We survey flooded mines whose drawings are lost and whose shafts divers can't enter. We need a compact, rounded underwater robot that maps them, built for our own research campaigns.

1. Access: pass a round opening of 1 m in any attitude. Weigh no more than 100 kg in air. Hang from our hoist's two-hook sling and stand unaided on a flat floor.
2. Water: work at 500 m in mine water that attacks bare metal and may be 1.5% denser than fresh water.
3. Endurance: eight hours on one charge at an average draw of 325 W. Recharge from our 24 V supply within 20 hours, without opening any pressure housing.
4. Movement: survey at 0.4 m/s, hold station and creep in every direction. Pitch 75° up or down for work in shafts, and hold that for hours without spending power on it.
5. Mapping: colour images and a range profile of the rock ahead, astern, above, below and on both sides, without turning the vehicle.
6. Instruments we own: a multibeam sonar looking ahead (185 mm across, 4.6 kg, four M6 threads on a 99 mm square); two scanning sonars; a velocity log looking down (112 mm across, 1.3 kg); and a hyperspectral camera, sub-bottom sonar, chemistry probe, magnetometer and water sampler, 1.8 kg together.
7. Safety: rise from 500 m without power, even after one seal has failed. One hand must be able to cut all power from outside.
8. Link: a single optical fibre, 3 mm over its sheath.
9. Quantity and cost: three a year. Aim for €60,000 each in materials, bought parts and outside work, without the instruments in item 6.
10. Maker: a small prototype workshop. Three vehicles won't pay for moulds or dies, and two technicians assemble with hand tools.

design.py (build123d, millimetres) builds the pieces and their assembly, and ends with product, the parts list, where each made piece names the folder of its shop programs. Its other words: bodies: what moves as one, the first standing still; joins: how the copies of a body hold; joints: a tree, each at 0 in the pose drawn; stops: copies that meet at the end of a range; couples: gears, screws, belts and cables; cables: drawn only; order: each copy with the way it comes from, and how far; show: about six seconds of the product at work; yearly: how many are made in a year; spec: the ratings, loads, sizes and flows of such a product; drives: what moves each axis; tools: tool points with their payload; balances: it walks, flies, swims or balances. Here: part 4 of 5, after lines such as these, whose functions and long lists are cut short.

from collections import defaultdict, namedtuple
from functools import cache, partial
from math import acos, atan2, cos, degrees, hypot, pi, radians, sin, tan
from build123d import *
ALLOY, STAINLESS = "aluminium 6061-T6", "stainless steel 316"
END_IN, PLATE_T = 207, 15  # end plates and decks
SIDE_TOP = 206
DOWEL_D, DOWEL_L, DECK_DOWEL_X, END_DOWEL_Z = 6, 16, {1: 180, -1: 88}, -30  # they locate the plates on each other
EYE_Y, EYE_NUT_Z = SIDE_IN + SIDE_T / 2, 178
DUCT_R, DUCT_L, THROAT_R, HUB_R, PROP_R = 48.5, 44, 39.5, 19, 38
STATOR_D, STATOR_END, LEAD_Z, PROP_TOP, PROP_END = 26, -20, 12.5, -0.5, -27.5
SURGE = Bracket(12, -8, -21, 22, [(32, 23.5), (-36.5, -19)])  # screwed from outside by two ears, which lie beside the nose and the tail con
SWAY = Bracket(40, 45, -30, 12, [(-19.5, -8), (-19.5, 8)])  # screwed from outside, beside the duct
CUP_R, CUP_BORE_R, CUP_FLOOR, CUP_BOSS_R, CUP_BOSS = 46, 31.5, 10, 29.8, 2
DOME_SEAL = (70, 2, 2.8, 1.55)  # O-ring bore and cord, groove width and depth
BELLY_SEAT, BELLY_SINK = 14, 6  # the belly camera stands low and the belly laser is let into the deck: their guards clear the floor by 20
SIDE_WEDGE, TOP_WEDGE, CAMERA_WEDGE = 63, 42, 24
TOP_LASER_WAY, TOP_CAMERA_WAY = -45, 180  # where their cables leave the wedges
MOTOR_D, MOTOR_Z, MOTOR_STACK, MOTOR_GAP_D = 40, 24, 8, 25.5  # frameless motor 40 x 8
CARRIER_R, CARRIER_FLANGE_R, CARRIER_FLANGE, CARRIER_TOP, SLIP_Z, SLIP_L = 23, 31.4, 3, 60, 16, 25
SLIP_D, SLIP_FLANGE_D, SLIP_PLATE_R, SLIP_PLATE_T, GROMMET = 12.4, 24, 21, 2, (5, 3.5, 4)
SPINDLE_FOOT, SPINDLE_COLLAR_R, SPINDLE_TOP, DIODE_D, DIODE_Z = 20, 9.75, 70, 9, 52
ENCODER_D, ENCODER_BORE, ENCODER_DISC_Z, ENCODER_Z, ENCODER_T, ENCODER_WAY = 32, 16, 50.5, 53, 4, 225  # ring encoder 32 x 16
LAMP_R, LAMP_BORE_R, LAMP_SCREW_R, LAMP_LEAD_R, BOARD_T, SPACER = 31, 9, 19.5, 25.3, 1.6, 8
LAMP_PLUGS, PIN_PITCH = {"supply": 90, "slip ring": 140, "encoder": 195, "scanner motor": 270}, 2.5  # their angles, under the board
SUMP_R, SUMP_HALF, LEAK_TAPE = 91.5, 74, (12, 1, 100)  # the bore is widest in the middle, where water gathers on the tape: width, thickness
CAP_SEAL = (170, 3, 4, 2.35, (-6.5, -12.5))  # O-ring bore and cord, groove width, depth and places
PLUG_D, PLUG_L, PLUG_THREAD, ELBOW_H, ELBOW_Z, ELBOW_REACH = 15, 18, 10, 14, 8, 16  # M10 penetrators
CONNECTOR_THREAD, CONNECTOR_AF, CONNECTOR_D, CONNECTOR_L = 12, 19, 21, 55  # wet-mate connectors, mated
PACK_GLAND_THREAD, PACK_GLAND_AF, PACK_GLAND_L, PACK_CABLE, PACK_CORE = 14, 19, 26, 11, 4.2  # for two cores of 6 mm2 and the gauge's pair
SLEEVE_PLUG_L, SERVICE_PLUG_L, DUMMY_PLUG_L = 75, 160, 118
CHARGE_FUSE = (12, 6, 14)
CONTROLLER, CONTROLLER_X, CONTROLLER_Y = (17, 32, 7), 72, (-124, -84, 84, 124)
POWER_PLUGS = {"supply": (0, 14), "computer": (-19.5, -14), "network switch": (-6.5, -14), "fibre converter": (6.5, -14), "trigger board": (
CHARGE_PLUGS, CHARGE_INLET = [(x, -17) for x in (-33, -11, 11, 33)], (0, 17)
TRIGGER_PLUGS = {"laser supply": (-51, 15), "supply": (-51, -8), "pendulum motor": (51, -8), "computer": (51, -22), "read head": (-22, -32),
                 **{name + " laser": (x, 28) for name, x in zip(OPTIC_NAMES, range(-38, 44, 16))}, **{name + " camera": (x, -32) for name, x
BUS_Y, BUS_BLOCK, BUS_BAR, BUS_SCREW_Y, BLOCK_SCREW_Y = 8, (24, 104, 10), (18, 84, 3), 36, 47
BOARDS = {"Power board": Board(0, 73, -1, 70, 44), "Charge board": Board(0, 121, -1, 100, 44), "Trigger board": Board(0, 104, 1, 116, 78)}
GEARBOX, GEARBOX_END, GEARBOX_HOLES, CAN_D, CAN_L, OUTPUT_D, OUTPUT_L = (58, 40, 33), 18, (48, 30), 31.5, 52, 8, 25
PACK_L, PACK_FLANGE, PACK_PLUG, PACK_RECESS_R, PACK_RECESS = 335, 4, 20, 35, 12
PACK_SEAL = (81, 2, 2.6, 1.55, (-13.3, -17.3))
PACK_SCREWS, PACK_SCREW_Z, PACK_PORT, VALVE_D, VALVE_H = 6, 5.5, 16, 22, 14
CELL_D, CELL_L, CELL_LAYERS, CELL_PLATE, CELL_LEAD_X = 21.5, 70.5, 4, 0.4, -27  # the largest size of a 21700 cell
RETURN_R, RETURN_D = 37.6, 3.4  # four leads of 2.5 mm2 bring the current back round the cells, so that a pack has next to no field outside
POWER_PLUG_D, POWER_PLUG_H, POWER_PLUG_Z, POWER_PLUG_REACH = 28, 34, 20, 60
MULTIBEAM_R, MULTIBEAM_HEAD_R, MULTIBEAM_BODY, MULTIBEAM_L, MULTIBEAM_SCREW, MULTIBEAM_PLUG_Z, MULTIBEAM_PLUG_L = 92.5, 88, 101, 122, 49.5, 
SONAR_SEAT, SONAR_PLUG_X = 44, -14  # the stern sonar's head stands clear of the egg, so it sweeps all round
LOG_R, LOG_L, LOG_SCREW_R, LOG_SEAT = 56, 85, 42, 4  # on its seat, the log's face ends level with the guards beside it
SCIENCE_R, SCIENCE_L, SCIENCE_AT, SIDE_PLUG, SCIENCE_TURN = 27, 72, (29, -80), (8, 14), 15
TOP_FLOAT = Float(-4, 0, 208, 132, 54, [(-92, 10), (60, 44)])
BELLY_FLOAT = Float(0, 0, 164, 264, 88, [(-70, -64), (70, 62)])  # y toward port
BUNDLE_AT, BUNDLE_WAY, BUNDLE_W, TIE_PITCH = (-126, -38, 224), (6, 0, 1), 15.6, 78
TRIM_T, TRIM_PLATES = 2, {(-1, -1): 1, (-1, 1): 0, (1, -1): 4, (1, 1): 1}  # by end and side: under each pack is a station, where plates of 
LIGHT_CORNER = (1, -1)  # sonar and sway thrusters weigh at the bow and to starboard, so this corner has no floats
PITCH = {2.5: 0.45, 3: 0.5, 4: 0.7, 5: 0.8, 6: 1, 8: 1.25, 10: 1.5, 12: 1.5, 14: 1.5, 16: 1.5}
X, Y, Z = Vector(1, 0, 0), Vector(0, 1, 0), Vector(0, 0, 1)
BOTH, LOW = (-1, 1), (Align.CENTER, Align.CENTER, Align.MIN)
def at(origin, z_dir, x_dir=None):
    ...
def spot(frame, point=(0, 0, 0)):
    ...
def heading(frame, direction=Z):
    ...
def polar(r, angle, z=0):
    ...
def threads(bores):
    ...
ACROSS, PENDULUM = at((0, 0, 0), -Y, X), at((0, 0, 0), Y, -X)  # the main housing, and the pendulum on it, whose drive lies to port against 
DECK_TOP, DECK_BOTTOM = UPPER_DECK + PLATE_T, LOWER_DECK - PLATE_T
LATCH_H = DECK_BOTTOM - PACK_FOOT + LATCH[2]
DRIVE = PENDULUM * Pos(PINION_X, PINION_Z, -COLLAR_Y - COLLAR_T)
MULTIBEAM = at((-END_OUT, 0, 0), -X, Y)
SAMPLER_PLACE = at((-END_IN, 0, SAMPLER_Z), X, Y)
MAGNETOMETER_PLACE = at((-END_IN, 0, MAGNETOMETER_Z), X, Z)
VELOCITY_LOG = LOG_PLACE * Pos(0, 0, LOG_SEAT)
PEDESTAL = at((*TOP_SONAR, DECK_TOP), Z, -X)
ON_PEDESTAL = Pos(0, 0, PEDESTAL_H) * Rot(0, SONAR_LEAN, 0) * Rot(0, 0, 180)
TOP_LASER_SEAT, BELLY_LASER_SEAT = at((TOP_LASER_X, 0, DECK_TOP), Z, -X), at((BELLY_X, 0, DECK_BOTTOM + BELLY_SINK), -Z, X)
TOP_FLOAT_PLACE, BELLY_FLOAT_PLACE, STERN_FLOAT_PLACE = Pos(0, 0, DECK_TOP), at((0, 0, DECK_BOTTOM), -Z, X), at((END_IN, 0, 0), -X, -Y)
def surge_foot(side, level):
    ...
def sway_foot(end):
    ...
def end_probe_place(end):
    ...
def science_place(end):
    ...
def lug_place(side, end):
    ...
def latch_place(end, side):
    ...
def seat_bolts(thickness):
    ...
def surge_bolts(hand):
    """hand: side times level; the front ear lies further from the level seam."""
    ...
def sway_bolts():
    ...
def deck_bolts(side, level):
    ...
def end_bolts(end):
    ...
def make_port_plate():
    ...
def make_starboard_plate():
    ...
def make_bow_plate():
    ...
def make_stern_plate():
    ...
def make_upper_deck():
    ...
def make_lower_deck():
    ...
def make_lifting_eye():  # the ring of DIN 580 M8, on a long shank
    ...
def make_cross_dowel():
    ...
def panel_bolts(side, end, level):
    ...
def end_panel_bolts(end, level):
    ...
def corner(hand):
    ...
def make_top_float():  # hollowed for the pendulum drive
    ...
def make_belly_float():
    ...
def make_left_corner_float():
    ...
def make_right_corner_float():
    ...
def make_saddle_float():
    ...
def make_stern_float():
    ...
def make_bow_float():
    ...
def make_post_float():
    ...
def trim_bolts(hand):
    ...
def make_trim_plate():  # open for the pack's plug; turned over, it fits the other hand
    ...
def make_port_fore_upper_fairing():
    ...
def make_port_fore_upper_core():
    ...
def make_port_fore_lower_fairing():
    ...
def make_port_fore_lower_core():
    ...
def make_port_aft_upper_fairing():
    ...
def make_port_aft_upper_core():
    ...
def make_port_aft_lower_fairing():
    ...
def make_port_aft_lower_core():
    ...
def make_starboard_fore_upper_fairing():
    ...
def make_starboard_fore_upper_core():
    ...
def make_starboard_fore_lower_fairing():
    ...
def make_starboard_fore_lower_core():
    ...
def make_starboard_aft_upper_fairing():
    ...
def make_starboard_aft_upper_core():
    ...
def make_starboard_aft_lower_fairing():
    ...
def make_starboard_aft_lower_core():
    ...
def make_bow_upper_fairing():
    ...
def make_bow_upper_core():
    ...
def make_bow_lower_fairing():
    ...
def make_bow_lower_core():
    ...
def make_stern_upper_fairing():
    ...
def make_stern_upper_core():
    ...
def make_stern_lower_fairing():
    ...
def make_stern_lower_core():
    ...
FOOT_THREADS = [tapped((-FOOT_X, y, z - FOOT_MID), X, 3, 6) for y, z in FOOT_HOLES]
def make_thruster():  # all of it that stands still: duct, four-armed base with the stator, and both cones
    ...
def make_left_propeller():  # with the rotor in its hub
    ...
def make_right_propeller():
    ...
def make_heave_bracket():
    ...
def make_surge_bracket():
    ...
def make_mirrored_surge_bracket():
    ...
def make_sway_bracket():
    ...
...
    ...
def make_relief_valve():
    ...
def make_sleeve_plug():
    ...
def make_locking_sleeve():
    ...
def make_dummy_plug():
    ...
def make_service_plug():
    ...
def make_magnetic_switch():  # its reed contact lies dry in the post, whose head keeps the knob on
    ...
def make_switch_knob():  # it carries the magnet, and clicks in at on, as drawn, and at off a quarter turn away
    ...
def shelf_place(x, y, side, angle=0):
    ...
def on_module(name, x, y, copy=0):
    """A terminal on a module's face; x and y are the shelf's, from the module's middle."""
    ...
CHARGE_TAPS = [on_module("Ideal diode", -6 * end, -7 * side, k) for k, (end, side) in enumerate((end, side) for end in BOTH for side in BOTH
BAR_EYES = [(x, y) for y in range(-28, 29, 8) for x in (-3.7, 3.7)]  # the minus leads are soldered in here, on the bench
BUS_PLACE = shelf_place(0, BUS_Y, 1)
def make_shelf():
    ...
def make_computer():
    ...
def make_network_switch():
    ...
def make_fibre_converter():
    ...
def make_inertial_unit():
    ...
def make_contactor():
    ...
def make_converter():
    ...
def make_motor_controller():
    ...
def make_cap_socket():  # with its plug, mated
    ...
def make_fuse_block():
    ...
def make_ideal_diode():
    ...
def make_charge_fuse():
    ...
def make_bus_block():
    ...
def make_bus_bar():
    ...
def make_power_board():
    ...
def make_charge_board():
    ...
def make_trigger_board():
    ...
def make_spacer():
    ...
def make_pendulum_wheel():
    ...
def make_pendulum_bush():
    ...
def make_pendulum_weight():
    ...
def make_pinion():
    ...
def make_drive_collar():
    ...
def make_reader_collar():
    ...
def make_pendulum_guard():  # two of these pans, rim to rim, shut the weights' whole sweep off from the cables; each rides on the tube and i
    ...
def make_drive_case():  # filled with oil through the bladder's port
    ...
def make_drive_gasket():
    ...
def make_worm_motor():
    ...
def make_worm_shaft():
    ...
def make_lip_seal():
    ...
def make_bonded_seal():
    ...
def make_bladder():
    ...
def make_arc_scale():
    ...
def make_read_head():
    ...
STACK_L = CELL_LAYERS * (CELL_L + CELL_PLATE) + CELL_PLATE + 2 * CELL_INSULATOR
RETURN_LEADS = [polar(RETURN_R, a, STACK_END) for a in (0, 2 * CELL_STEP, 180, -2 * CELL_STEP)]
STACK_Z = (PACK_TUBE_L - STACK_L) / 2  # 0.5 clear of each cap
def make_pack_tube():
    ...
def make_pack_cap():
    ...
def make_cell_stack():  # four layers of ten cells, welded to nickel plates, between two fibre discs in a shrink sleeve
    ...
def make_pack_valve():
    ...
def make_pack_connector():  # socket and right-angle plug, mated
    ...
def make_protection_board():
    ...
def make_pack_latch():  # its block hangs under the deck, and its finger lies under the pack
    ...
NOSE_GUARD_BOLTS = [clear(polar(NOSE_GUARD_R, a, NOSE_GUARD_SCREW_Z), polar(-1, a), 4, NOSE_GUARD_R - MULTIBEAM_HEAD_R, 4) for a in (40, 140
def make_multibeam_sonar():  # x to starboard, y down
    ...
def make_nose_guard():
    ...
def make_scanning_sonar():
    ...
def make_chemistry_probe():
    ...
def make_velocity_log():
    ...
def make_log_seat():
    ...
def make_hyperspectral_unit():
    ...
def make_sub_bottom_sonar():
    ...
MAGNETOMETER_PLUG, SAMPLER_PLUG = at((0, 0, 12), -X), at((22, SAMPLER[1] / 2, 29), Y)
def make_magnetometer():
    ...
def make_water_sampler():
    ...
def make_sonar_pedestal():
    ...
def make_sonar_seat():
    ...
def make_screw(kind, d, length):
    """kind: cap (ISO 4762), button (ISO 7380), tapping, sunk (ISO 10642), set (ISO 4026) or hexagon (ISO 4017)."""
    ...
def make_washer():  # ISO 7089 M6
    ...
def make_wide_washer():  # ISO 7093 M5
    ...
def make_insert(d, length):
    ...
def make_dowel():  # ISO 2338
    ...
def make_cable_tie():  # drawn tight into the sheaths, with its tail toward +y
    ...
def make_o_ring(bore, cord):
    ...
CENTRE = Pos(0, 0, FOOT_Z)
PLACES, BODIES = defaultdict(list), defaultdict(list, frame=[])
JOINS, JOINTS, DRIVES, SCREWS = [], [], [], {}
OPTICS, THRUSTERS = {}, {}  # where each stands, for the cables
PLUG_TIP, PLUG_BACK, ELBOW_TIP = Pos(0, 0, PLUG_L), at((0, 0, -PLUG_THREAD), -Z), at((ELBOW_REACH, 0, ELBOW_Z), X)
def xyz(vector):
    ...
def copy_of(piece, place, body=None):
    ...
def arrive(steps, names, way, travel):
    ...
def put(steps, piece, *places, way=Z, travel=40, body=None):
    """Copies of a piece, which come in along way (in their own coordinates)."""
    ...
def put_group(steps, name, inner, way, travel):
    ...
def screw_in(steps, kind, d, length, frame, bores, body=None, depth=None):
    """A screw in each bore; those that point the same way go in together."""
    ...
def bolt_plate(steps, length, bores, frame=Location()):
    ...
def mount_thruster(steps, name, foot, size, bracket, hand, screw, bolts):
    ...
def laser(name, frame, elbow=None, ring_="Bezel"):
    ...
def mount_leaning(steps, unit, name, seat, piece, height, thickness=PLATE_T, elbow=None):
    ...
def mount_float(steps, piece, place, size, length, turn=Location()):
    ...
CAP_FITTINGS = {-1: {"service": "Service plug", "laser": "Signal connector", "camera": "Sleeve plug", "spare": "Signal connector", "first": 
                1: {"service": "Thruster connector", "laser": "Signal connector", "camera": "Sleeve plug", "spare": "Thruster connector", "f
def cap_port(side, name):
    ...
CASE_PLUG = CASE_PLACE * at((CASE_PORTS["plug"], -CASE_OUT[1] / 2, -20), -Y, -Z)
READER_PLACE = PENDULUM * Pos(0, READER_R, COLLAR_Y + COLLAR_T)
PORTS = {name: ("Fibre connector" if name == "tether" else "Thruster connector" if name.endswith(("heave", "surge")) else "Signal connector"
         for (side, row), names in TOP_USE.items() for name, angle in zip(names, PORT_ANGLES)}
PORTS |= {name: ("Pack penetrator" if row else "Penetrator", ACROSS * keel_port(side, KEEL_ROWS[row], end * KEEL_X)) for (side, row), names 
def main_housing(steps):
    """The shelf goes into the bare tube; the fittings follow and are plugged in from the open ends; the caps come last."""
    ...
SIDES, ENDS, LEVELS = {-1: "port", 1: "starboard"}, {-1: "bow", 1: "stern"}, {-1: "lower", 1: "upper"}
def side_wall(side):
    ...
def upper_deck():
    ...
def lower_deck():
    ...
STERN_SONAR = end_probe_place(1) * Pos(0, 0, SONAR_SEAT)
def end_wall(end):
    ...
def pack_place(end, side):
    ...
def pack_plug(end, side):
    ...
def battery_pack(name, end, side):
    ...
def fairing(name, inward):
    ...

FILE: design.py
def build():
    steps = []
    main_housing(steps)
    for side in BOTH:
        put_group(steps, SIDES[side] + " wall", side_wall(side), side * Y, 200)
        for end in BOTH:
            put(steps, "Housing lug", lug_place(side, end), travel=20)
            screw_in(steps, "cap", 5, 50, lug_place(side, end), LUG_BOLTS)
            screw_in(steps, "cap", 4, 30, lug_place(side, end), [LUG_CAP_BOLT])
        for level in (1, -1):
            if side < 0:  # the decks go onto the port plate by their dowels, and the starboard plate onto both
                steps += [{"group": LEVELS[level] + " deck", "steps": upper_deck() if level > 0 else lower_deck()},
                          {"put": [f"@{LEVELS[level]} deck"], "path": [[0, DOWEL_L / 2 + 0.5, 0], [0, 0, level * 140]]}]
            bolt_plate(steps, 30, deck_bolts(side, level))
    mount_leaning(steps, laser, "top laser", TOP_LASER_SEAT, "Top wedge", TOP_WEDGE, elbow=TOP_LASER_WAY)
    put_group(steps, "belly laser", laser("belly laser", BELLY_LASER_SEAT, ring_="Dome guard"), -Z, 40)
    screw_in(steps, "cap", 4, 14, BELLY_LASER_SEAT, seat_bolts(PLATE_T - BELLY_SINK))
    for end in BOTH:
        put_group(steps, ENDS[end] + " wall", end_wall(end), end * X, 100)
        bolt_plate(steps, 25, end_bolts(end))
    for side in BOTH:  # the plugs of probe and magnetometer have passed the side plates, and the sway cables lie in their slots, before the fairings cover them
        for level in BOTH:
            for end in BOTH:
                name = f"{SIDES[side].capitalize()} {'aft' if end > 0 else 'fore'} {LEVELS[level]}"
                put_group(steps, name, fairing(name, -side * Y), end * X if level > 0 else side * Y, 200)
                screw_in(steps, "cap", 5, 90, Location(), panel_bolts(side, end, level))
            bracket, hand = ("Surge bracket", "Left") if side * level > 0 else ("Mirrored surge bracket", "Right")
            mount_thruster(steps, f"{SIDES[side]} {LEVELS[level]} surge", surge_foot(side, level), SURGE, bracket, hand, ("cap", 4, 14), surge_bolts(side * level))
    for end in BOTH:
        mount_thruster(steps, ENDS[end] + " sway", sway_foot(end), SWAY, "Sway bracket", "Left" if end > 0 else "Right", ("cap", 4, 30), sway_bolts())
    mount_float(steps, "Top float", TOP_FLOAT_PLACE, TOP_FLOAT, 70)
    for place in (Rot(0, 0, 180), Pos(0, 0, TIE_PITCH)):
        steps.append({"put": [copy_of("Cable tie", at(BUNDLE_AT, BUNDLE_WAY, Y) * place)], "in_place": "tied"})
    for end in BOTH:
        for side in BOTH:
            name = f"{SIDES[side]} {ENDS[end]} pack"
            put_group(steps, name, battery_pack(name, end, side), -Z, PACK_L + 120)
            put(steps, "Pack latch", latch_place(end, side), travel=110)
            place, hand = at((0, 0, DECK_BOTTOM - LATCH_H), -Z, end * X), -end * side
            for _ in range(TRIM_PLATES[end, side]):
                arrive(steps, [copy_of("Trim plate", place if hand > 0 else place * at((0, 0, TRIM_T), -Z, X))], -Z, 40)
                place *= Pos(0, 0, TRIM_T)
            if (end, side) == LIGHT_CORNER:  # these bolts, threaded up to the head, clamp from no plate to eleven, and the floats' screws up to five
                screw_in(steps, "hexagon", 5, 50, place, trim_bolts(hand), depth=TRIM_T)
            else:
                mount_float(steps, ("Left" if hand > 0 else "Right") + " corner float", place, corner(hand), 100)
    mount_float(steps, "Belly float", BELLY_FLOAT_PLACE, BELLY_FLOAT, 100)
    for end in BOTH:
        name = ENDS[end].capitalize()
        inner = fairing(name + " upper", -end * X)
        put_group(inner, name + " lower", fairing(name + " lower", -end * X), -Z, 20)
        JOINS.append([name + " upper fairing-1", name + " lower fairing-1", "glue"])
        put_group(steps, name + " fairing", inner, end * X, 150)
        screw_in(steps, "cap", 5, 70, Location(), end_panel_bolts(end, 1) + end_panel_bolts(end, -1))
    put(steps, "Nose guard", MULTIBEAM, travel=40)
    screw_in(steps, "cap", 4, 10, MULTIBEAM, NOSE_GUARD_BOLTS)
    return steps


ORDER = build()


def copies(piece, shape):
    return [place * shape for place in PLACES[piece]]


# ---------------------------------------------------------------- cables

BEND, CABLES = 3.6, []  # bend radius in diameters
GREEN, SHEATH, GREY = "#7cb82f plastic", "black rubber", "#77787b rubber"  # sheathed cables of several cores
RED, BLACK_CORE = "#c0281e plastic", "#151517 plastic"  # single cores

# The way of each cable: how far it runs straight from its two ends, then its corners
WAYS = {
    "port heave": [(6, 14), (-30, -141, 141), (-46, -108, 156), (-86, -110, 160)],
    "starboard heave": [(6, 15), (-29, 143, 141), (-43, 112, 153), (-84, 111, 162)],
    "port lower surge": [(10, 25), (107, -165, -183), (109, -126, -178), (108, -126, -45), (94, -64, 145)],
    "port upper surge": [(10, 10), (110, -166, 181), (96, -128, 178)],
    "starboard lower surge": [(10, 27), (107, 165, -183), (108, 127, -178), (108, 118, -20), (88, 64, 145)],
    "starboard upper surge": [(10, 10), (110, 166, 181), (96, 128, 178)],
    "bow sway": [(7, 53), (-218, 168, 19), (-153, 140, 25), (-106, 151, 23), (-104, 283, 16)],
    "stern sway": [(8, 32), (216, 165, 21), (116, 129, 27), (93, 245, 11), (67, 284, -28)],
    "port camera": [(28, 35), (-103, -148, -21), (-99, -304, -25), (-57, -325, -38)],
    "port laser": [(13, 39), (131, -149, -62), (109, -143, -26), (103, -192, -17), (83, -252, 40)],
    "top camera": [(25, 64), (-94, 71, 229), (-70, 12, 224), (-68, -35, 258)],
    "belly camera": [(10, 13), (-118, -49, -101), (-113, -46, 71), (-122, -46, 96), (-121, -30, 167)],
    "starboard camera": [(27, 50), (-109, 147, -29), (-95, 189, -19), (-34, 353, -36)],
    "starboard laser": [(13, 25), (128, 145, -59), (112, 144, -29), (91, 209, -12), (54, 261, 26)],
    "top laser": [(30, 13), (118, 71, 249), (99, 90, 248)],
    "belly laser": [(19, 14), (128, 47, -97), (120, 47, -73), (121, 46, 98), (122, 29, 162)],
    "bow laser": [(28, 26), (-192, -34, 217), (-48, -34, 241), (-6, -34, 248), (106, -36, 237), (19, 70, 225)],
    "bow camera": [(12, 14), (-197, -62, -120), (-149, -25, 162), (-186, -42, 210), (-12, -42, 239), (37, -62, 239), (48, -83, 208)],
    "stern laser": [(6, 20), (135, 19, 133), (101, 79, 162)],
    "stern camera": [(13, 53), (118, 46, -113), (98, 66, 71), (-72, 71, 147)],
    "port bow pack": [(34, 55)],
    "starboard bow pack": [(34, 55)],
    "port stern pack": [(34, 55)],
    "starboard stern pack": [(34, 55)],
    "multibeam": [(13, 6), (-158, 0, 67), (-192, -42, 217), (-48, -42, 241), (-6, -42, 248), (84, -49, 242), (98, -73, 217)],
    "sampler": [(13, 17), (-124, -14, 159), (-186, -34, 210), (-12, -34, 239), (68, -28, 230), (75, -73, 224)],
    "top sonar": [(11, 11)],
    "stern sonar": [(19, 29), (209, 68, -139), (155, 34, -144)],
    "chemistry probe": [(11, 35), (-159, 36, -112), (-125, 45, -89), (-107, 62, -33), (-99, 89, -28), (-110, 164, -20), (-98, 207, -15)],
    "velocity log": [(20, 18)],
    "hyperspectral unit": [(22, 26), (-81, -107, -150)],
    "sub-bottom sonar": [(22, 26), (81, -107, -150)],
    "magnetometer": [(68, 45), (-137, -39, 112), (-114, -54, 59), (-99, -79, 48), (-109, -150, 30), (-89, -303, -23)],
    "pendulum motor": [(12, 16), (55, -89, 145), (79, -87, 157)],
    "read head": [(11, 12), (-84, 77, 149)],
    "tether": [(10, 8)],
    "port bow pack plus": [(7, 16)],
    "port bow pack minus": [(7, 16)],
    "port bow pack feed": [(21, 21)],
    "port bow pack return": [(25, 19), (-81, -11, -4), (-70, -5, 44)],
    "port bow pack charge": [(14, 18)],
    "port bow pack data": [(20, 15)],
    "bus feed 1": [(24, 6), (-68, 20, -43), (-72, 54, 13), (-40, 55, 79)],
    "starboard bow pack plus": [(6, 6)],
    "starboard bow pack minus": [(6, 6)],
    "starboard bow pack feed": [(11, 10), (-13, 31, -67)],
    "starboard bow pack return": [(34, 8), (-78, 43, -3), (-79, 26, 38), (-22, 11, 39)],
    "starboard bow pack charge": [(7, 13), (-35, 114, -44)],
    "starboard bow pack data": [(7, 6), (-14, -68, -60)],
    "bus feed 2": [(36, 36), (-82, 20, -11), (-73, 6, 39)],
    "port stern pack plus": [(7, 16)],
    "port stern pack minus": [(7, 16)],
    "port stern pack feed": [(8, 21), (53, -69, -42)],
    "port stern pack return": [(21, 6), (78, -27, -19), (81, -11, 2), (69, -2, 41), (7, 5, 37)],
    "port stern pack charge": [(11, 15), (54, -4, -60)],
    "port stern pack data": [(34, 2)],
    "bus feed 3": [(32, 10), (82, 5, -17), (84, 4, 0), (68, 1, 58)],
    "starboard stern pack plus": [(6, 6)],
    "starboard stern pack minus": [(6, 7)],
    "starboard stern pack feed": [(10, 10), (14, 33, -68)],
    "starboard stern pack return": [(13, 16), (73, 71, -35), (75, 54, 5), (21, 53, 31)],
    "starboard stern pack charge": [(6, 17), (52, 124, -42)],
    "starboard stern pack data": [(7, 13)],
    "bus feed 4": [(24, 6), (61, 43, -46), (79, 54, 5), (66, 55, 72)],
    "charge lead": [(28, 20), (16, 150, 1), (6, 148, -29)],
    "stop switch lead": [(13, 2), (22, -153, 30)],
    "coil": [(19, 24), (-32, -92, 38), (-81, -19, 9)],
    "coil return": [(11, 4), (73, 30, -18), (68, 21, 37), (27, 10, 41)],
    "port heave phases": [(13, 6)],
    "port heave plus": [(6, 14), (-59, -97, 33)],
    "port heave minus": [(11, 12)],
    "port upper surge phases": [(8, 11)],
    "port upper surge plus": [(18, 15)],
    "port upper surge minus": [(10, 7), (-9, -24, 30)],
    "bow sway phases": [(9, 16), (-71, 126, 31)],
    "bow sway plus": [(7, 8), (-38, 35, 48)],
    "bow sway minus": [(17, 9), (-21, 51, 32)],
    "starboard heave phases": [(13, 6)],
    "starboard heave plus": [(15, 15)],
    "starboard heave minus": [(7, 11), (-51, 96, 30)],
    "fore bus": [(7, 16)],
    "laser converter plus": [(15, 6), (-68, 14, 39), (-78, 18, -40)],
    "laser converter minus": [(24, 44), (-75, -4, 44), (-79, -4, 0)],
    "laser converter output": [(50, 37), (-82, 33, -21), (-83, 50, 3)],
    "port lower surge phases": [(13, 6)],
    "port lower surge plus": [(7, 12), (47, -72, 44)],
    "port lower surge minus": [(8, 12), (62, -103, 22)],
    "starboard upper surge phases": [(17, 17)],
    "starboard upper surge plus": [(8, 17)],
    "starboard upper surge minus": [(8, 11), (60, -61, 23), (22, -35, 28)],
    "starboard lower surge phases": [(13, 7)],
    "starboard lower surge plus": [(8, 9), (43, 36, 48)],
    "starboard lower surge minus": [(8, 7), (26, 46, 41)],
    "stern sway phases": [(22, 19), (34, 151, 28)],
    "stern sway plus": [(5, 14), (65, 99, 34)],
    "stern sway minus": [(7, 11), (50, 97, 31)],
    "aft bus": [(6, 13), (50, 100, 28)],
    "main converter plus": [(7, 9), (48, 9, 54), (73, 13, 31), (71, 23, -31)],
    "main converter minus": [(20, 9), (68, 6, 39), (83, -1, -6), (64, 1, -29)],
    "main converter output": [(12, 41)],
    "computer supply": [(19, 14), (-23, 13, -52)],
    "network switch supply": [(22, 10), (39, 68, -52), (81, 21, -14), (76, -13, 3), (80, -24, 9), (64, -66, 39)],
    "fibre converter supply": [(16, 11), (70, 17, -19), (68, -41, 43)],
    "trigger supply": [(18, 22), (-74, 59, -20), (-69, 69, 27)],
    "belly camera lead": [(3, 4)],
    "top camera lead": [(2, 2)],
    "bow camera lead": [(2, 2)],
    "multibeam lead": [(2, 2)],
    "stern camera lead": [(12, 12)],
    "velocity log lead": [(8, 19), (-70, 25, -17), (-69, -43, 24)],
    "starboard camera lead tail": [(21, 15), (-8, 150, -2), (-13, 144, 36)],
    "starboard camera lead": [(16, 11), (-8, -41, 51)],
    "chemistry probe lead tail": [(14, 27), (11, 147, 21)],
    "chemistry probe lead": [(17, 10), (-22, -31, 64)],
    "stern sonar lead": [(9, 14), (77, 19, -18), (64, -57, 40)],
    "top sonar lead": [(7, 7), (-2, -106, 62)],
    "sampler lead": [(5, 5)],
    "hyperspectral unit lead": [(7, 17), (-16, -136, -37), (-17, -149, 34)],
    "sub-bottom sonar lead": [(7, 15), (3, -137, -36), (-2, -149, 36)],
    "service lead": [(13, 30)],
    "port camera lead": [(16, 18), (21, -137, 42)],
    "magnetometer lead": [(18, 15), (-60, -152, 36)],
    "pendulum motor lead": [(13, 19), (42, 3, 44)],
    "read head lead": [(3, 12)],
    "port laser lead tail": [(20, 8)],
    "port laser lead": [(18, 20), (20, -60, 55), (0, 60, 55)],
    "bow laser lead": [(7, 13)],
    "belly laser lead": [(16, 16)],
    "top laser lead": [(3, 11)],
    "stern laser lead": [(15, 13)],
    "starboard laser lead": [(15, 17)],
    "port camera trigger tail": [(16, 19), (18, -149, 18)],
    "port camera trigger": [(6, 5), (11, 11, 33)],
    "bow camera trigger": [(3, 4), (4, -85, 80)],
    "belly camera trigger": [(16, 12)],
    "top camera trigger": [(2, 13), (-23, -86, 78)],
    "stern camera trigger": [(2, 25)],
    "starboard camera trigger": [(2, 13), (10, 154, -47), (14, 153, 19), (15, 141, 25)],
    "tether lead": [(6, 6), (-21, 87, 70)],
    "fibre uplink": [(13, 14)],
    "computer uplink": [(31, 20), (13, -136, -36), (12, -150, 27)],
    "trigger uplink": [(15, 20), (80, 24, -31), (66, 63, 27)],
    "inertial unit lead": [(30, 19)],
    "leak tape lead": [(5, 13), (-72, 45, 25)],
    "lamp board plus": [(5, 16), (-3.5, 26.5, 17)],
    "lamp board minus": [(4.5, 41.5)],
    "lamp board bus": [(5.5, 42.5)],
    "scanner motor": [(9, 10)],
    "encoder": [(8.5, 7.5), (-23.5, -17.5, 48)],
    "slip ring": [(7.5, 6.5), (-4.5, 27.5, 18)],
    "worm motor plus": [(12.5, 1)],
    "worm motor minus": [(3.5, 2.5), (61, -42, 133)],
}


def cable(name, d, finish, start, end, frame=Location(), body="frame"):
    """From one terminal to another (z points out of each), with its corners rounded."""
    (first, last), *corners = WAYS.get(name, ((0, 0),))
    points = [start.position, *[spot(start, (0, 0, first))] * bool(first), *map(Vector, corners), *[spot(end, (0, 0, last))] * bool(last), end.position]
    ways = [(b - a).normalized() for a, b in zip(points, points[1:])]
    through = [(points[0], ways[0])]
    for corner, before, after in zip(points[1:], ways, ways[1:]):
        turn = acos(min(before.dot(after), 1))
        if turn < 0.001:  # it runs straight through a tie
            through.append((corner, before))
            continue
        inward, pieces = (after - before * before.dot(after)).normalized(), int(turn / radians(35)) + 1
        for a in (turn * k / pieces for k in range(pieces + 1)):
            through.append((corner + (before * (sin(a) - tan(turn / 2)) + inward * (1 - cos(a))) * (BEND * d), before * cos(a) + inward * sin(a)))
    through.append((points[-1], ways[-1]))
    CABLES.append({"d": d, "finish": finish, "through": [[body, xyz(spot(CENTRE * frame, p)), xyz(heading(frame, v))] for p, v in through]})


def under(y, z):
    return at((0, y, z), -Z)


def back_plug(place, x=0):
    return place * at((x + ELBOW_REACH, 0, -ELBOW_Z), X)


def side_plug(place, radius):
    return place * at((radius + SIDE_PLUG[0], 0, SIDE_PLUG[1]), X)


def on_board(name, point):
    return shelf_place(*BOARDS[name][:3]) * Pos(*point, SPACER + BOARD_T)


def on_bar(eye):
    return BUS_PLACE * Pos(*BAR_EYES[eye], BUS_BLOCK[2] + BUS_BAR[2])


def on_lamp_board(name, x=0):
    return at(polar(LAMP_LEAD_R, LAMP_PLUGS[name], CARRIER_TOP) + X * x, -Z)


CAP_USE = {"port laser": (-1, "laser"), "port camera": (-1, "camera"), "magnetometer": (-1, "spare"), "service": (-1, "service"), "stop switch": (-1, "switch"),
           "starboard laser": (1, "laser"), "starboard camera": (1, "camera"), "bow sway": (1, "service"), "stern sway": (1, "spare"), "chemistry probe": (1, "second"), "charge": (1, "first")}
SOCKETS = {**PORTS, **{name: (CAP_FITTINGS[side][port], cap_port(side, port)) for name, (side, port) in CAP_USE.items()}}
FITTING_L = {"Penetrator": PLUG_L, "Pack penetrator": PACK_GLAND_L, "Sleeve plug": SLEEVE_PLUG_L}
PACKS = {f"{SIDES[side]} {ENDS[end]} pack": (end, side) for end in BOTH for side in BOTH}
CONTROLLED = {-1: ("port heave", "port upper surge", "bow sway", "starboard heave"), 1: ("port lower surge", "starboard upper surge", "starboard lower surge", "stern sway")}  # by end, from port
OPTIC_CABLES = {"bow laser": (8, GREEN), "bow camera": (8, GREEN), "top camera": (8, GREEN), "starboard camera": (7, GREEN)}
NETWORK = ("belly camera", "top camera", "bow camera", "multibeam", "stern camera", "velocity log", "starboard camera", "chemistry probe", "stern sonar",
           "top sonar", "sampler", "hyperspectral unit", "sub-bottom sonar", "service", "port camera", "magnetometer")
SWITCH_PORTS = [(x, y) for y in (21, 7, -7, -21) for x in range(-36, 37, 18)]


SOCKET_WAYS = {"stop switch": (-1, -7), "port camera trigger": (-1, -2), "port laser lead": (-1, 5), "starboard camera lead": (1, -5), "chemistry probe lead": (1, 5)}  # side, and x on its cap socket

def cap_socket(name, row):
    """Row 1 takes the cap's plug, and row -1 the shelf's harness."""
    side, x = SOCKET_WAYS[name]
    return on_module("Cap socket", x, 2.5 * side * row, side > 0)


def lead(name, d, start, end):
    if name in SOCKET_WAYS:
        cable(name + " tail", d, GREY, start, cap_socket(name, 1))
        start = cap_socket(name, -1)
    cable(name, d, GREY, start, end)


def wet_cables():
    """From each thruster, sensor and pack to its fitting on the main housing; but for those in the top bay, the ties that hold them are left out."""
    ends = {name: (6, SHEATH, frame * at((-HUB_R - 0.5, 0, LEAD_Z), -X)) for name, frame in THRUSTERS.items()}
    ends |= {name: (*OPTIC_CABLES.get(name, (7, SHEATH)), tip) for name, (_, tip) in OPTICS.items()}
    ends |= {name: (PACK_CABLE, SHEATH, pack_plug(*corner_) * at((POWER_PLUG_REACH, 0, POWER_PLUG_Z), X)) for name, corner_ in PACKS.items()}
    ends |= {"multibeam": (8, GREEN, MULTIBEAM * at((0, -MULTIBEAM_PLUG_Z, -MULTIBEAM_PLUG_L), -Z)),
             "sampler": (8, GREEN, SAMPLER_PLACE * SAMPLER_PLUG * Pos(0, 0, 10)),
             "top sonar": (7, GREEN, back_plug(PEDESTAL * ON_PEDESTAL, SONAR_PLUG_X)),
             "stern sonar": (6, SHEATH, back_plug(STERN_SONAR, SONAR_PLUG_X)),
             "chemistry probe": (6, SHEATH, back_plug(end_probe_place(-1))),
             "velocity log": (6, SHEATH, side_plug(VELOCITY_LOG, LOG_R)),
             "hyperspectral unit": (6, SHEATH, side_plug(science_place(-1), SCIENCE_R)),
             "sub-bottom sonar": (6, SHEATH, side_plug(science_place(1), SCIENCE_R)),
             "magnetometer": (6, SHEATH, MAGNETOMETER_PLACE * MAGNETOMETER_PLUG * Pos(0, 0, 26)),
             "pendulum motor": (5, SHEATH, CASE_PLUG * ELBOW_TIP),
             "read head": (4, SHEATH, READER_PLACE * Pos(0, 0, 12)),
             "tether": (3, SHEATH, at((0, EYE_Y - 4, SIDE_TOP + 8), -Y))}  # the fibre's pigtail is tied to a lifting eye
    for name, (d, finish, tip) in ends.items():
        piece, place = SOCKETS[name]
        cable(name, d, finish, tip, place * Pos(0, 0, FITTING_L.get(piece, CONNECTOR_L)))


def power_cables(back):
    for k, (name, (end, side)) in enumerate(PACKS.items()):
        for pole, finish in CORES.items():
            cable(f"{name} {POLES[pole]}", PACK_CORE, finish, back[name] * Pos(2.3 * pole, 0, 0), on_module("Ideal diode", -6 * end, 6 * side + 3.5 * pole, k))
        cable(name + " feed", PACK_CORE, RED, on_module("Ideal diode", -8 * end, -16 * side, k), on_module("Contactor", 8 * end, 4 * side - 10))
        cable(name + " return", PACK_CORE, BLACK_CORE, on_module("Ideal diode", 0, -16 * side, k), on_bar(7 + (end > 0) * 3 - (side < 0) * 2 - (end < 0)))
        cable(name + " charge", 3.5, SHEATH, on_board("Charge board", CHARGE_PLUGS[k]), CHARGE_TAPS[k] * Pos(0, 0, CHARGE_FUSE[2]))
        cable(name + " data", 2, GREY, back[name] * Pos(0, 4 * end, 0), on_module("Computer", (12 + 4 * side) * end, -44))
        cable(f"bus feed {k + 1}", PACK_CORE, RED, on_module("Contactor", 8 * end, 3 * side + 12), on_module("Fuse block", 8 * end, 4 * side + 20, end > 0))
    cable("charge lead", 5, SHEATH, back["charge"], on_board("Charge board", CHARGE_INLET))
    for pole, finish in CORES.items():
        cable("stop switch lead", 1.2, finish, back["stop switch"], cap_socket("stop switch", 1), Pos(0, 0.7 * pole, 0))
    cable("coil", 2.5, GREY, cap_socket("stop switch", -1), on_module("Contactor", -15, 0))
    cable("coil return", 1.5, BLACK_CORE, on_module("Contactor", 15, 0), on_bar(5))
    for end, names in CONTROLLED.items():
        for row, name in enumerate(names):
            top, inward = shelf_place(end * CONTROLLER_X, CONTROLLER_Y[row], 1) * Pos(0, 0, CONTROLLER[2]), 1 if row < 2 else -1
            cable(name + " phases", 5, GREY, back[name], top * Pos(-3 * end, -9 * inward, 0))
            cable(name + " plus", 3, RED, top * Pos(-5 * end, 6 * inward, 0), on_module("Fuse block", -12 * end, (-32, -16, 16, 32)[row], end > 0))
            cable(name + " minus", 3, BLACK_CORE, top * Pos(-5 * end, 12 * inward, 0), on_bar((0, 2, 12, 14)[row] + (end > 0)))
            if row < 3:
                link = top * at((3 * end, CONTROLLER[1] / 2, -3), Y)
                cable("link", 2, GREY, link, link * under(0, CONTROLLER_Y[row + 1] - CONTROLLER_Y[row] - CONTROLLER[1]))
        bus = "aft bus" if end > 0 else "fore bus"
        cable(bus, 2, GREY, top * Pos(3 * end, 2, 0), on_board("Trigger board", TRIGGER_PLUGS[bus]))
        converter = "main converter" if end > 0 else "laser converter"
        cable(converter + " plus", 3, RED, on_module("Fuse block", -12 * end, 0, end > 0), on_module("Converter", 6 * end, -28, end > 0))
        cable(converter + " minus", 3, BLACK_CORE, on_bar(11 if end > 0 else 9), on_module("Converter", -4 * end, -28, end > 0))
        cable(converter + " output", 5, SHEATH, on_module("Converter", 0, 28, end > 0), on_board("Power board", POWER_PLUGS["supply"]) if end > 0 else on_board("Trigger board", TRIGGER_PLUGS["laser supply"]))
    for name, x, y in (("Computer", -20, 42), ("Network switch", 45, 21), ("Fibre converter", 22, 0)):
        cable(name.lower() + " supply", 3.5, SHEATH, on_board("Power board", POWER_PLUGS[name.lower()]), on_module(name, x, y))
    cable("trigger supply", 3.5, SHEATH, on_board("Power board", POWER_PLUGS["trigger board"]), on_board("Trigger board", TRIGGER_PLUGS["supply"]))


def signal_cables(back):
    for name, port in zip(NETWORK, SWITCH_PORTS):
        lead(name + " lead", 4, back[name], on_module("Network switch", *port))
    for name, point in TRIGGER_PLUGS.items():
        if "camera" in name:
            lead(name + " trigger", 1.5, back[name] * Pos(-3, 0, 0), on_board("Trigger board", point))
        elif name in back:
            lead(name + " lead", 4, back[name], on_board("Trigger board", point))
    cable("tether lead", 2, GREY, back["tether"], on_module("Fibre converter", -22, 0))
    cable("fibre uplink", 3.5, GREY, on_module("Fibre converter", 5, 0), on_module("Network switch", *SWITCH_PORTS[-2]))
    cable("computer uplink", 3.5, GREY, on_module("Computer", 35, -30), on_module("Network switch", *SWITCH_PORTS[-1]))
    cable("trigger uplink", 3, GREY, on_module("Computer", 20, 42), on_board("Trigger board", TRIGGER_PLUGS["computer"]))
    cable("inertial unit lead", 3, GREY, on_module("Inertial unit", -6, 0), on_module("Computer", 38, 22))
    angle = 270 - LEAK_TAPE[2]
    cable("leak tape lead", 1.5, GREY, ACROSS * at(polar(SUMP_R - LEAK_TAPE[1], angle + 2), polar(-1, angle + 2)), on_board("Trigger board", TRIGGER_PLUGS["leak tape"]))


def dry_cables():
    """In the main housing; the slack that lets a cap be unplugged is left out."""
    back = {name: place * PLUG_BACK for name, (_, place) in SOCKETS.items()}
    power_cables(back)
    signal_cables(back)


def unit_cables():
    """Inside the lasers, cameras, packs and the pendulum's drive; the slack for plugging them is left out."""
    plug = Pos(0, 0, PLUG_THREAD - CUP_BOSS)
    for name, (frame, _) in OPTICS.items():
        if "camera" in name:
            cable("camera module", 4, GREY, plug, under(0, CAMERA_Z), frame)
            continue
        for pole, finish in CORES.items():
            cable("lamp board " + POLES[pole], 1.4, finish, plug * Pos(-1 - pole, 1.5, 0), on_lamp_board("supply", -(3 + pole) * PIN_PITCH / 2), frame)
        cable("lamp board bus", 1.6, GREY, plug * Pos(2, 1.5, 0), on_lamp_board("supply", PIN_PITCH), frame)
        cable("scanner motor", 2, GREY, on_lamp_board("scanner motor"), at((0, 1.5 - MOTOR_D / 2, MOTOR_TOP + 2.5), -Y), frame)
        cable("encoder", 1.5, GREY, on_lamp_board("encoder"), at(polar(ENCODER_D / 2, ENCODER_WAY, ENCODER_Z + 3), polar(1, ENCODER_WAY)), frame)
        cable("slip ring", 1.5, SHEATH, on_lamp_board("slip ring"), at((-3, SLIP_D / 2 - 0.8, SLIP_Z + 1), Y), frame)
        cable("line laser", 2, SHEATH, Pos(0, 0, SLIP_Z + SLIP_L), under(0, DIODE_Z), frame, name + " rotor")
    for corner_ in PACKS.values():
        cells = PACK_FLANGE + STACK_Z
        for pole, finish in CORES.items():
            cable("pack output", PACK_CORE, finish, Pos(0, 2.5 * pole, PLUG_THREAD), under(2.5 * pole, cells - 2), pack_place(*corner_))
        cable("pack gauge", 2, GREY, Pos(4, 0, PLUG_THREAD), Pos(4, 0, 0) * under(0, cells - 2), pack_place(*corner_))
        cable("cell taps", 3, GREY, Pos(CELL_LEAD_X, 0, cells), at((CELL_LEAD_X, 0, PACK_L - cells), -Z), pack_place(*corner_))
        for p in RETURN_LEADS:
            cable("cell return", RETURN_D, RED, Pos(p), at((p.X, p.Y, STACK_L - p.Z), -Z), pack_place(*corner_) * Pos(0, 0, cells))
    for pole, finish in CORES.items():
        tag = DRIVE * at((GEARBOX_END - GEARBOX[0] - CAN_L - 5, pole * CAN_D / 3 - 0.25, -GEARBOX[2] / 2), -Y)
        cable("worm motor " + POLES[pole], 1.5, finish, CASE_PLUG * PLUG_BACK * Pos(2 * pole, 0, 0), tag)


POLES, CORES = {1: "plus", -1: "minus"}, {1: RED, -1: BLACK_CORE}
wet_cables()
dry_cables()
unit_cables()


if __name__ == "__main__":
    assembly = Compound(children=[
        *copies("Main tube", make_main_tube()),  # Main tube
        *copies("Leak tape", make_leak_tape()),  # Leak tape
        *copies("Pendulum wheel", make_pendulum_wheel()),  # Pendulum wheel
        *copies("Pendulum bush", make_pendulum_bush()),  # Pendulum bush
        *copies("Pendulum weight", make_pendulum_weight()),  # Pendulum weight
        *copies("Pendulum guard", make_pendulum_guard()),  # Pendulum guard
        *copies("Arc scale", make_arc_scale()),  # Arc scale
        *copies("Reader collar", make_reader_collar()),  # Reader collar
        *copies("Read head", make_read_head()),  # Read head
        *copies("Drive collar", make_drive_collar()),  # Drive collar
        *copies("Lip seal", make_lip_seal()),  # Lip seal
        *copies("Worm motor", make_worm_motor()),  # Worm motor
        *copies("Worm shaft", make_worm_shaft()),  # Worm shaft
        *copies("Bonded seal", make_bonded_seal()),  # Bonded seal
        *copies("Drive gasket", make_drive_gasket()),  # Drive gasket
        *copies("Drive case", make_drive_case()),  # Drive case
        *copies("Elbow penetrator", make_elbow_penetrator()),  # Elbow penetrator
        *copies("Bladder", make_bladder()),  # Bladder
        *copies("Pinion", make_pinion()),  # Pinion
        *copies("Shelf", make_shelf()),  # Shelf
        *copies("Computer", make_computer()),  # Computer
        *copies("Network switch", make_network_switch()),  # Network switch
        *copies("Fibre converter", make_fibre_converter()),  # Fibre converter
        *copies("Cap socket", make_cap_socket()),  # Cap socket
        *copies("Inertial unit", make_inertial_unit()),  # Inertial unit
        *copies("Contactor", make_contactor()),  # Contactor
        *copies("Converter", make_converter()),  # Converter
        *copies("Fuse block", make_fuse_block()),  # Fuse block
        *copies("Ideal diode", make_ideal_diode()),  # Ideal diode
        *copies("Charge fuse", make_charge_fuse()),  # Charge fuse
        *copies("Motor controller", make_motor_controller()),  # Motor controller
        *copies("Bus block", make_bus_block()),  # Bus block
        *copies("Bus bar", make_bus_bar()),  # Bus bar
        *copies("Spacer", make_spacer()),  # Spacer
        *copies("Power board", make_power_board()),  # Power board
        *copies("Charge board", make_charge_board()),  # Charge board
        *copies("Trigger board", make_trigger_board()),  # Trigger board
        *copies("Signal connector", make_connector()),  # Signal connector
        *copies("Thruster connector", make_connector()),  # Thruster connector
        *copies("Fibre connector", make_connector()),  # Fibre connector
        *copies("Penetrator", make_penetrator()),  # Penetrator
        *copies("Pack penetrator", make_pack_penetrator()),  # Pack penetrator
        *copies("Main cap", make_main_cap()),  # Main cap
        *copies("Main O-ring", make_o_ring(*CAP_SEAL[:2])),  # Main O-ring
        *copies("Blank plug", make_blank_plug()),  # Blank plug
        *copies("Anode", make_anode()),  # Anode
        *copies("Service plug", make_service_plug()),  # Service plug
        *copies("Locking sleeve", make_locking_sleeve()),  # Locking sleeve
        *copies("Sleeve plug", make_sleeve_plug()),  # Sleeve plug
        *copies("Dummy plug", make_dummy_plug()),  # Dummy plug
        *copies("Magnetic switch", make_magnetic_switch()),  # Magnetic switch
        *copies("Switch knob", make_switch_knob()),  # Switch knob
        *copies("Relief valve", make_relief_valve()),  # Relief valve
        *copies("Charge socket", make_dummy_plug()),  # Charge socket
        *copies("Port plate", make_port_plate()),  # Port plate
        *copies("Dowel", make_dowel()),  # Dowel
        *copies("Cross dowel", make_cross_dowel()),  # Cross dowel
        *copies("Lifting eye", make_lifting_eye()),  # Lifting eye
        *copies("Heave bracket", make_heave_bracket()),  # Heave bracket
        *copies("Thruster", make_thruster()),  # Thruster
        *copies("Left propeller", make_left_propeller()),  # Left propeller
        *copies("Camera seat", make_camera_seat()),  # Camera seat
        *copies("Camera cup", make_camera_cup()),  # Camera cup
        *copies("Camera module", make_camera_module()),  # Camera module
        *copies("Dome O-ring", make_o_ring(*DOME_SEAL[:2])),  # Dome O-ring
        *copies("Dome", make_dome()),  # Dome
        *copies("Dome guard", make_dome_guard()),  # Dome guard
        *copies("Motor carrier", make_motor_carrier()),  # Motor carrier
        *copies("Bearing outer", make_bearing_outer()),  # Bearing outer
        *copies("Bearing inner", make_bearing_inner()),  # Bearing inner
        *copies("Spindle", make_spindle()),  # Spindle
        *copies("Circlip", make_circlip()),  # Circlip
        *copies("Scanner rotor", make_scanner_rotor()),  # Scanner rotor
        *copies("Scanner stator", make_scanner_stator()),  # Scanner stator
        *copies("Slip ring case", make_slip_ring_case()),  # Slip ring case
        *copies("Slip ring rotor", make_slip_ring_rotor()),  # Slip ring rotor
        *copies("Slip ring plate", make_slip_ring_plate()),  # Slip ring plate
        *copies("Grommet", make_grommet()),  # Grommet
        *copies("Line laser", make_line_laser()),  # Line laser
        *copies("Encoder head", make_encoder_head()),  # Encoder head
        *copies("Encoder disc", make_encoder_disc()),  # Encoder disc
        *copies("Laser cup", make_laser_cup()),  # Laser cup
        *copies("Lamp board", make_lamp_board()),  # Lamp board
        *copies("Bezel", make_bezel()),  # Bezel
        *copies("Side wedge", make_side_wedge()),  # Side wedge
        *copies("Saddle float", make_saddle_float()),  # Saddle float
        *copies("Post float", make_post_float()),  # Post float
        *copies("Wide washer", make_wide_washer()),  # Wide washer
        *copies("Housing lug", make_housing_lug()),  # Housing lug
        *copies("Upper deck", make_upper_deck()),  # Upper deck
        *copies("Camera wedge", make_camera_wedge()),  # Camera wedge
        *copies("Sonar pedestal", make_sonar_pedestal()),  # Sonar pedestal
        *copies("Scanning sonar", make_scanning_sonar()),  # Scanning sonar
        *copies("Washer", make_washer()),  # Washer
        *copies("Lower deck", make_lower_deck()),  # Lower deck
        *copies("Latch insert", make_insert(5, 10)),  # Latch insert
        *copies("Belly seat", make_belly_seat()),  # Belly seat
        *copies("Log seat", make_log_seat()),  # Log seat
        *copies("Velocity log", make_velocity_log()),  # Velocity log
        *copies("Hyperspectral unit", make_hyperspectral_unit()),  # Hyperspectral unit
        *copies("Sub-bottom sonar", make_sub_bottom_sonar()),  # Sub-bottom sonar
        *copies("Starboard plate", make_starboard_plate()),  # Starboard plate
        *copies("Right propeller", make_right_propeller()),  # Right propeller
        *copies("Port fore lower fairing", make_port_fore_lower_fairing()),  # Port fore lower fairing
        *copies("Port fore lower core", make_port_fore_lower_core()),  # Port fore lower core
        *copies("Port aft lower fairing", make_port_aft_lower_fairing()),  # Port aft lower fairing
        *copies("Port aft lower core", make_port_aft_lower_core()),  # Port aft lower core
        *copies("Surge bracket", make_surge_bracket()),  # Surge bracket
        *copies("Mirrored surge bracket", make_mirrored_surge_bracket()),  # Mirrored surge bracket
        *copies("Bracket insert", make_insert(4, 8)),  # Bracket insert
        *copies("Port fore upper fairing", make_port_fore_upper_fairing()),  # Port fore upper fairing
        *copies("Port fore upper core", make_port_fore_upper_core()),  # Port fore upper core
        *copies("Port aft upper fairing", make_port_aft_upper_fairing()),  # Port aft upper fairing
        *copies("Port aft upper core", make_port_aft_upper_core()),  # Port aft upper core
        *copies("Starboard fore lower fairing", make_starboard_fore_lower_fairing()),  # Starboard fore lower fairing
        *copies("Starboard fore lower core", make_starboard_fore_lower_core()),  # Starboard fore lower core
        *copies("Starboard aft lower fairing", make_starboard_aft_lower_fairing()),  # Starboard aft lower fairing
        *copies("Starboard aft lower core", make_starboard_aft_lower_core()),  # Starboard aft lower core
        *copies("Starboard fore upper fairing", make_starboard_fore_upper_fairing()),  # Starboard fore upper fairing
        *copies("Starboard fore upper core", make_starboard_fore_upper_core()),  # Starboard fore upper core
        *copies("Starboard aft upper fairing", make_starboard_aft_upper_fairing()),  # Starboard aft upper fairing
        *copies("Starboard aft upper core", make_starboard_aft_upper_core()),  # Starboard aft upper core
        *copies("Top wedge", make_top_wedge()),  # Top wedge
        *copies("Sway bracket", make_sway_bracket()),  # Sway bracket
        *copies("Bow plate", make_bow_plate()),  # Bow plate
        *copies("Laser seat", make_laser_seat()),  # Laser seat
        *copies("Chemistry probe", make_chemistry_probe()),  # Chemistry probe
        *copies("Water sampler", make_water_sampler()),  # Water sampler
        *copies("Magnetometer", make_magnetometer()),  # Magnetometer
        *copies("Multibeam sonar", make_multibeam_sonar()),  # Multibeam sonar
        *copies("Stern plate", make_stern_plate()),  # Stern plate
        *copies("Sonar seat", make_sonar_seat()),  # Sonar seat
        *copies("Stern float", make_stern_float()),  # Stern float
        *copies("Bow float", make_bow_float()),  # Bow float
        *copies("Top float", make_top_float()),  # Top float
        *copies("Cable tie", make_cable_tie()),  # Cable tie
        *copies("Pack tube", make_pack_tube()),  # Pack tube
        *copies("Cell stack", make_cell_stack()),  # Cell stack
        *copies("Protection board", make_protection_board()),  # Protection board
        *copies("Pack cap", make_pack_cap()),  # Pack cap
        *copies("Pack O-ring", make_o_ring(*PACK_SEAL[:2])),  # Pack O-ring
        *copies("Pack connector", make_pack_connector()),  # Pack connector
        *copies("Pack valve", make_pack_valve()),  # Pack valve
        *copies("Pack latch", make_pack_latch()),  # Pack latch
        *copies("Right corner float", make_right_corner_float()),  # Right corner float
        *copies("Left corner float", make_left_corner_float()),  # Left corner float
        *copies("Trim plate", make_trim_plate()),  # Trim plate
        *copies("Belly float", make_belly_float()),  # Belly float
        *copies("Bow upper fairing", make_bow_upper_fairing()),  # Bow upper fairing
        *copies("Bow upper core", make_bow_upper_core()),  # Bow upper core
        *copies("Bow lower fairing", make_bow_lower_fairing()),  # Bow lower fairing
        *copies("Bow lower core", make_bow_lower_core()),  # Bow lower core
        *copies("Stern upper fairing", make_stern_upper_fairing()),  # Stern upper fairing
        *copies("Stern upper core", make_stern_upper_core()),  # Stern upper core
        *copies("Stern lower fairing", make_stern_lower_fairing()),  # Stern lower fairing
        *copies("Stern lower core", make_stern_lower_core()),  # Stern lower core
        *copies("Nose guard", make_nose_guard()),  # Nose guard
        *copies("Sunk screw M6x40", make_screw(*SCREWS["Sunk screw M6x40"])),  # Sunk screw M6x40
        *copies("Set screw M4x8", make_screw(*SCREWS["Set screw M4x8"])),  # Set screw M4x8
        *copies("Cap screw M4x14", make_screw(*SCREWS["Cap screw M4x14"])),  # Cap screw M4x14
        *copies("Cap screw M4x16", make_screw(*SCREWS["Cap screw M4x16"])),  # Cap screw M4x16
        *copies("Set screw M4x6", make_screw(*SCREWS["Set screw M4x6"])),  # Set screw M4x6
        *copies("Button screw M3x8", make_screw(*SCREWS["Button screw M3x8"])),  # Button screw M3x8
        *copies("Button screw M3x14", make_screw(*SCREWS["Button screw M3x14"])),  # Button screw M3x14
        *copies("Cap screw M3x10", make_screw(*SCREWS["Cap screw M3x10"])),  # Cap screw M3x10
        *copies("Cap screw M3x12", make_screw(*SCREWS["Cap screw M3x12"])),  # Cap screw M3x12
        *copies("Cap screw M4x20", make_screw(*SCREWS["Cap screw M4x20"])),  # Cap screw M4x20
        *copies("Tapping screw 4.2x25", make_screw(*SCREWS["Tapping screw 4.2x25"])),  # Tapping screw 4.2x25
        *copies("Cap screw M3x16", make_screw(*SCREWS["Cap screw M3x16"])),  # Cap screw M3x16
        *copies("Cap screw M4x50", make_screw(*SCREWS["Cap screw M4x50"])),  # Cap screw M4x50
        *copies("Set screw M3x3", make_screw(*SCREWS["Set screw M3x3"])),  # Set screw M3x3
        *copies("Cap screw M3x8", make_screw(*SCREWS["Cap screw M3x8"])),  # Cap screw M3x8
        *copies("Cap screw M5x100", make_screw(*SCREWS["Cap screw M5x100"])),  # Cap screw M5x100
        *copies("Cap screw M4x30", make_screw(*SCREWS["Cap screw M4x30"])),  # Cap screw M4x30
        *copies("Tapping screw 4.2x19", make_screw(*SCREWS["Tapping screw 4.2x19"])),  # Tapping screw 4.2x19
        *copies("Cap screw M6x30", make_screw(*SCREWS["Cap screw M6x30"])),  # Cap screw M6x30
        *copies("Cap screw M5x90", make_screw(*SCREWS["Cap screw M5x90"])),  # Cap screw M5x90
        *copies("Cap screw M5x20", make_screw(*SCREWS["Cap screw M5x20"])),  # Cap screw M5x20
        *copies("Cap screw M4x40", make_screw(*SCREWS["Cap screw M4x40"])),  # Cap screw M4x40
        *copies("Cap screw M6x25", make_screw(*SCREWS["Cap screw M6x25"])),  # Cap screw M6x25
        *copies("Cap screw M4x60", make_screw(*SCREWS["Cap screw M4x60"])),  # Cap screw M4x60
        *copies("Cap screw M5x60", make_screw(*SCREWS["Cap screw M5x60"])),  # Cap screw M5x60
        *copies("Cap screw M5x70", make_screw(*SCREWS["Cap screw M5x70"])),  # Cap screw M5x70
        *copies("Sunk screw M3x8", make_screw(*SCREWS["Sunk screw M3x8"])),  # Sunk screw M3x8
        *copies("Cap screw M5x50", make_screw(*SCREWS["Cap screw M5x50"])),  # Cap screw M5x50
        *copies("Hexagon bolt M5x50", make_screw(*SCREWS["Hexagon bolt M5x50"])),  # Hexagon bolt M5x50
        *copies("Cap screw M4x10", make_screw(*SCREWS["Cap screw M4x10"])),  # Cap screw M4x10
    ])


def made(material, finish, *names):
    return {name: {"folder": name.lower().replace(" ", "_"), "material": material, "finish": finish} for name in names}


def bought(name, material, finish, grams=None, **more):
    return {"bought": name, "material": material, "finish": finish, **({"grams": grams} if grams else {}), **more}


def male(d, top, bottom):
    return [{"male": True, "d": d, "pitch": PITCH[d], "from": [0, 0, top], "to": [0, 0, bottom]}]


BLACK, WHITE, ANODISED = "#1d1d1f plastic", "#efece0 plastic", "#1b1b1d anodised"
PORT_THREAD, CONNECTOR_STEM = male(10, 0, -PLUG_THREAD), male(CONNECTOR_THREAD, 0, -PLUG_THREAD)
PANELS = [name.removesuffix(" core") for name in PLACES if name.endswith(" core")]
SCANNER_MOTOR, WORM_MOTOR = "frameless brushless motor kit 40 mm, 12 V 1 A, 0.1 N m, peak 2.5 A", "self-locking worm gear motor for oil baths, 12 V 1.2 A, 10 rpm, 3.5 N m, stainless shaft 8 x 25"
SLIP_RING, SLEEVE_PLUG = "capsule slip ring 12.4 mm, 4 ways, 2 A", "wet-mate connector pair, 12 pins, M12 x 1.5, with locking sleeve"
THRUSTER = "underwater thruster T200, flooded brushless motor 16 V 24 A 390 W, with a left or right propeller"
STOP_SWITCH = "sealed rotary reed switch M10, 30 V 1 A, with a captive magnet knob and detents at on and off, 1000 m"
ENCODER, FITTING_ALLOY = "absolute ring encoder kit 32 x 16, 17 bit, SSI, 3.3 V", "anodised aluminium"

product = {
    "name": "Underwater mine explorer",
    "yearly": 3,
    "pieces": {
        **made("HDPE", BLACK, "Port plate", "Starboard plate", "Bow plate", "Stern plate", "Upper deck", "Lower deck"),
        **made("PA12", WHITE, *[name + " fairing" for name in PANELS]),
        **made("foam", "#c4c29e plastic", *[name + " core" for name in PANELS]),  # all foam is syntactic, 300 kg/m3, rated for 500 m
        **made("foam", "#55565a plastic", "Top float"),
        **made("foam", "#a9cfc8 plastic", "Belly float", "Left corner float", "Right corner float"),
        **made("foam", "#b4b4b0 plastic", "Stern float", "Saddle float", "Post float", "Bow float"),
        **made("PA12", BLACK, "Heave bracket", "Surge bracket", "Mirrored surge bracket", "Sway bracket", "Pack latch", "Pendulum guard", "Log seat"),
        **made("PA12", BLACK, "Dome guard", "Camera seat", "Laser seat", "Side wedge", "Top wedge", "Belly seat", "Camera wedge", "Nose guard", "Sonar pedestal", "Sonar seat", "Slip ring plate"),
        **made(STAINLESS, "stainless", "Pinion", "Pendulum weight", "Trim plate"),
        **made(ALLOY, ANODISED, "Laser cup", "Camera cup", "Bezel", "Main tube", "Main cap", "Housing lug", "Pack tube", "Pack cap"),
        **made(ALLOY, ANODISED, "Pendulum wheel", "Drive collar", "Reader collar"),
        **made(ALLOY, "aluminium", "Motor carrier", "Spindle", "Shelf"),
        **made("acetal (POM)", "white plastic", "Pendulum bush", "Bus block"),
        **made("acetal (POM)", BLACK, "Drive case"),
        **made("copper", "#c6c6c2 tinned copper", "Bus bar"),
        **made("rubber NBR", "black rubber", "Drive gasket"),
        **made("FR4", "white plastic", "Lamp board"),
        **made("FR4", "green plastic", *BOARDS),
        "Thruster": bought(THRUSTER, "polycarbonate, with a potted stator", BLACK, 244, threads=threads(FOOT_THREADS)),
        "Left propeller": bought(THRUSTER, "polycarbonate, with a steel rotor", "#4a7fc0 plastic", 100),
        "Right propeller": bought(THRUSTER, "polycarbonate, with a steel rotor", "#4a7fc0 plastic", 100),
        "Scanner stator": bought(SCANNER_MOTOR, "laminated silicon steel and copper", "copper", 61),

        "Scanner rotor": bought(SCANNER_MOTOR, "steel ring with neodymium magnets", "nickel", 22),
        "Bearing inner": {"bought": "BEARING 6803"},
        "Bearing outer": {"bought": "BEARING 6803"},
        "Circlip": bought("shaft circlip DIN 471 17 x 1", "spring steel", "blackened steel", 0.8, flexible=True),
        "Slip ring case": bought(SLIP_RING, "ABS", "black plastic", 8),
        "Slip ring rotor": bought(SLIP_RING, "ABS", "black plastic", 2),
        "Line laser": bought("line laser module 9 mm, 520 nm, class 2M, 12 V 0.1 A, with modulation input", "brass", "brass", 8),
        "Encoder head": bought(ENCODER, "FR4", "green plastic", 4),
        "Encoder disc": bought(ENCODER, "FR4", "green plastic", 2),
        "Grommet": bought("push-in rubber grommet sleeve for a 5 mm hole, bore 3.5", "rubber NBR", "black rubber", 0.1),
        "Dome": bought("optical glass dome port 71 mm with flange, 1000 m", "glass", "clear", 84),
        "Dome O-ring": {"bought": "ORING 70x2", "material": "rubber NBR"},
        "Main O-ring": {"bought": "ORING 170x3", "material": "rubber NBR"},
        "Pack O-ring": {"bought": "ORING 81x2", "material": "rubber NBR"},
        "Camera module": bought("GigE board camera with fisheye lens and trigger input, 12 V 3 W", "aluminium", "black plastic", 70),
        "Penetrator": bought("cable penetrator M10 with gland and O-ring, 1000 m", FITTING_ALLOY, ANODISED, 12, threads=PORT_THREAD),
        "Elbow penetrator": bought("right-angle cable penetrator M10, potted, with O-ring, 1000 m", FITTING_ALLOY, ANODISED, 14, threads=PORT_THREAD),
        "Pack penetrator": bought("cable penetrator M14 x 1.5 for an 11 mm cable, with gland and O-ring, 1000 m", FITTING_ALLOY, ANODISED, 20, threads=male(PACK_GLAND_THREAD, 0, -PLUG_THREAD)),
        "Signal connector": bought("wet-mate connector pair M12 x 1.5, keyed, 12 pins of 5 A, 1000 m", "anodised aluminium and neoprene", "black rubber", 34, threads=CONNECTOR_STEM),
        "Thruster connector": bought("wet-mate connector pair M12 x 1.5, keyed, 3 pins of 25 A, 1000 m", "anodised aluminium and neoprene", "black rubber", 36, threads=CONNECTOR_STEM),
        "Fibre connector": bought("underwater optical connector pair M12 x 1.5, keyed, one fibre, 1000 m", "anodised aluminium and neoprene", "black rubber", 34, threads=CONNECTOR_STEM),
        "Pack connector": bought("wet-mate right-angle power connector pair M16 x 1.5, keyed, 2 pins of 50 A and 2 data pins, 1000 m", "anodised aluminium and neoprene", "black rubber", 85, threads=male(PACK_PORT, 0, -PLUG_THREAD)),
        "Sleeve plug": bought(SLEEVE_PLUG, "anodised aluminium and neoprene", "black rubber", 50, threads=CONNECTOR_STEM),
        "Service plug": bought(SLEEVE_PLUG, "anodised aluminium and neoprene", "black rubber", 60, threads=CONNECTOR_STEM),  # for data on deck, closed by its dummy
        "Locking sleeve": bought(SLEEVE_PLUG, "acetal (POM)", "#55a82a plastic", 15),
        "Dummy plug": bought("wet-mate connector M12 x 1.5 with dummy plug", "anodised aluminium and neoprene", "black rubber", 35, threads=CONNECTOR_STEM),
        "Charge socket": bought("wet-mate connector M12 x 1.5, keyed, 2 pins of 25 A, with dummy plug", "anodised aluminium and neoprene", "black rubber", 35, threads=CONNECTOR_STEM),  # the packs are charged in place
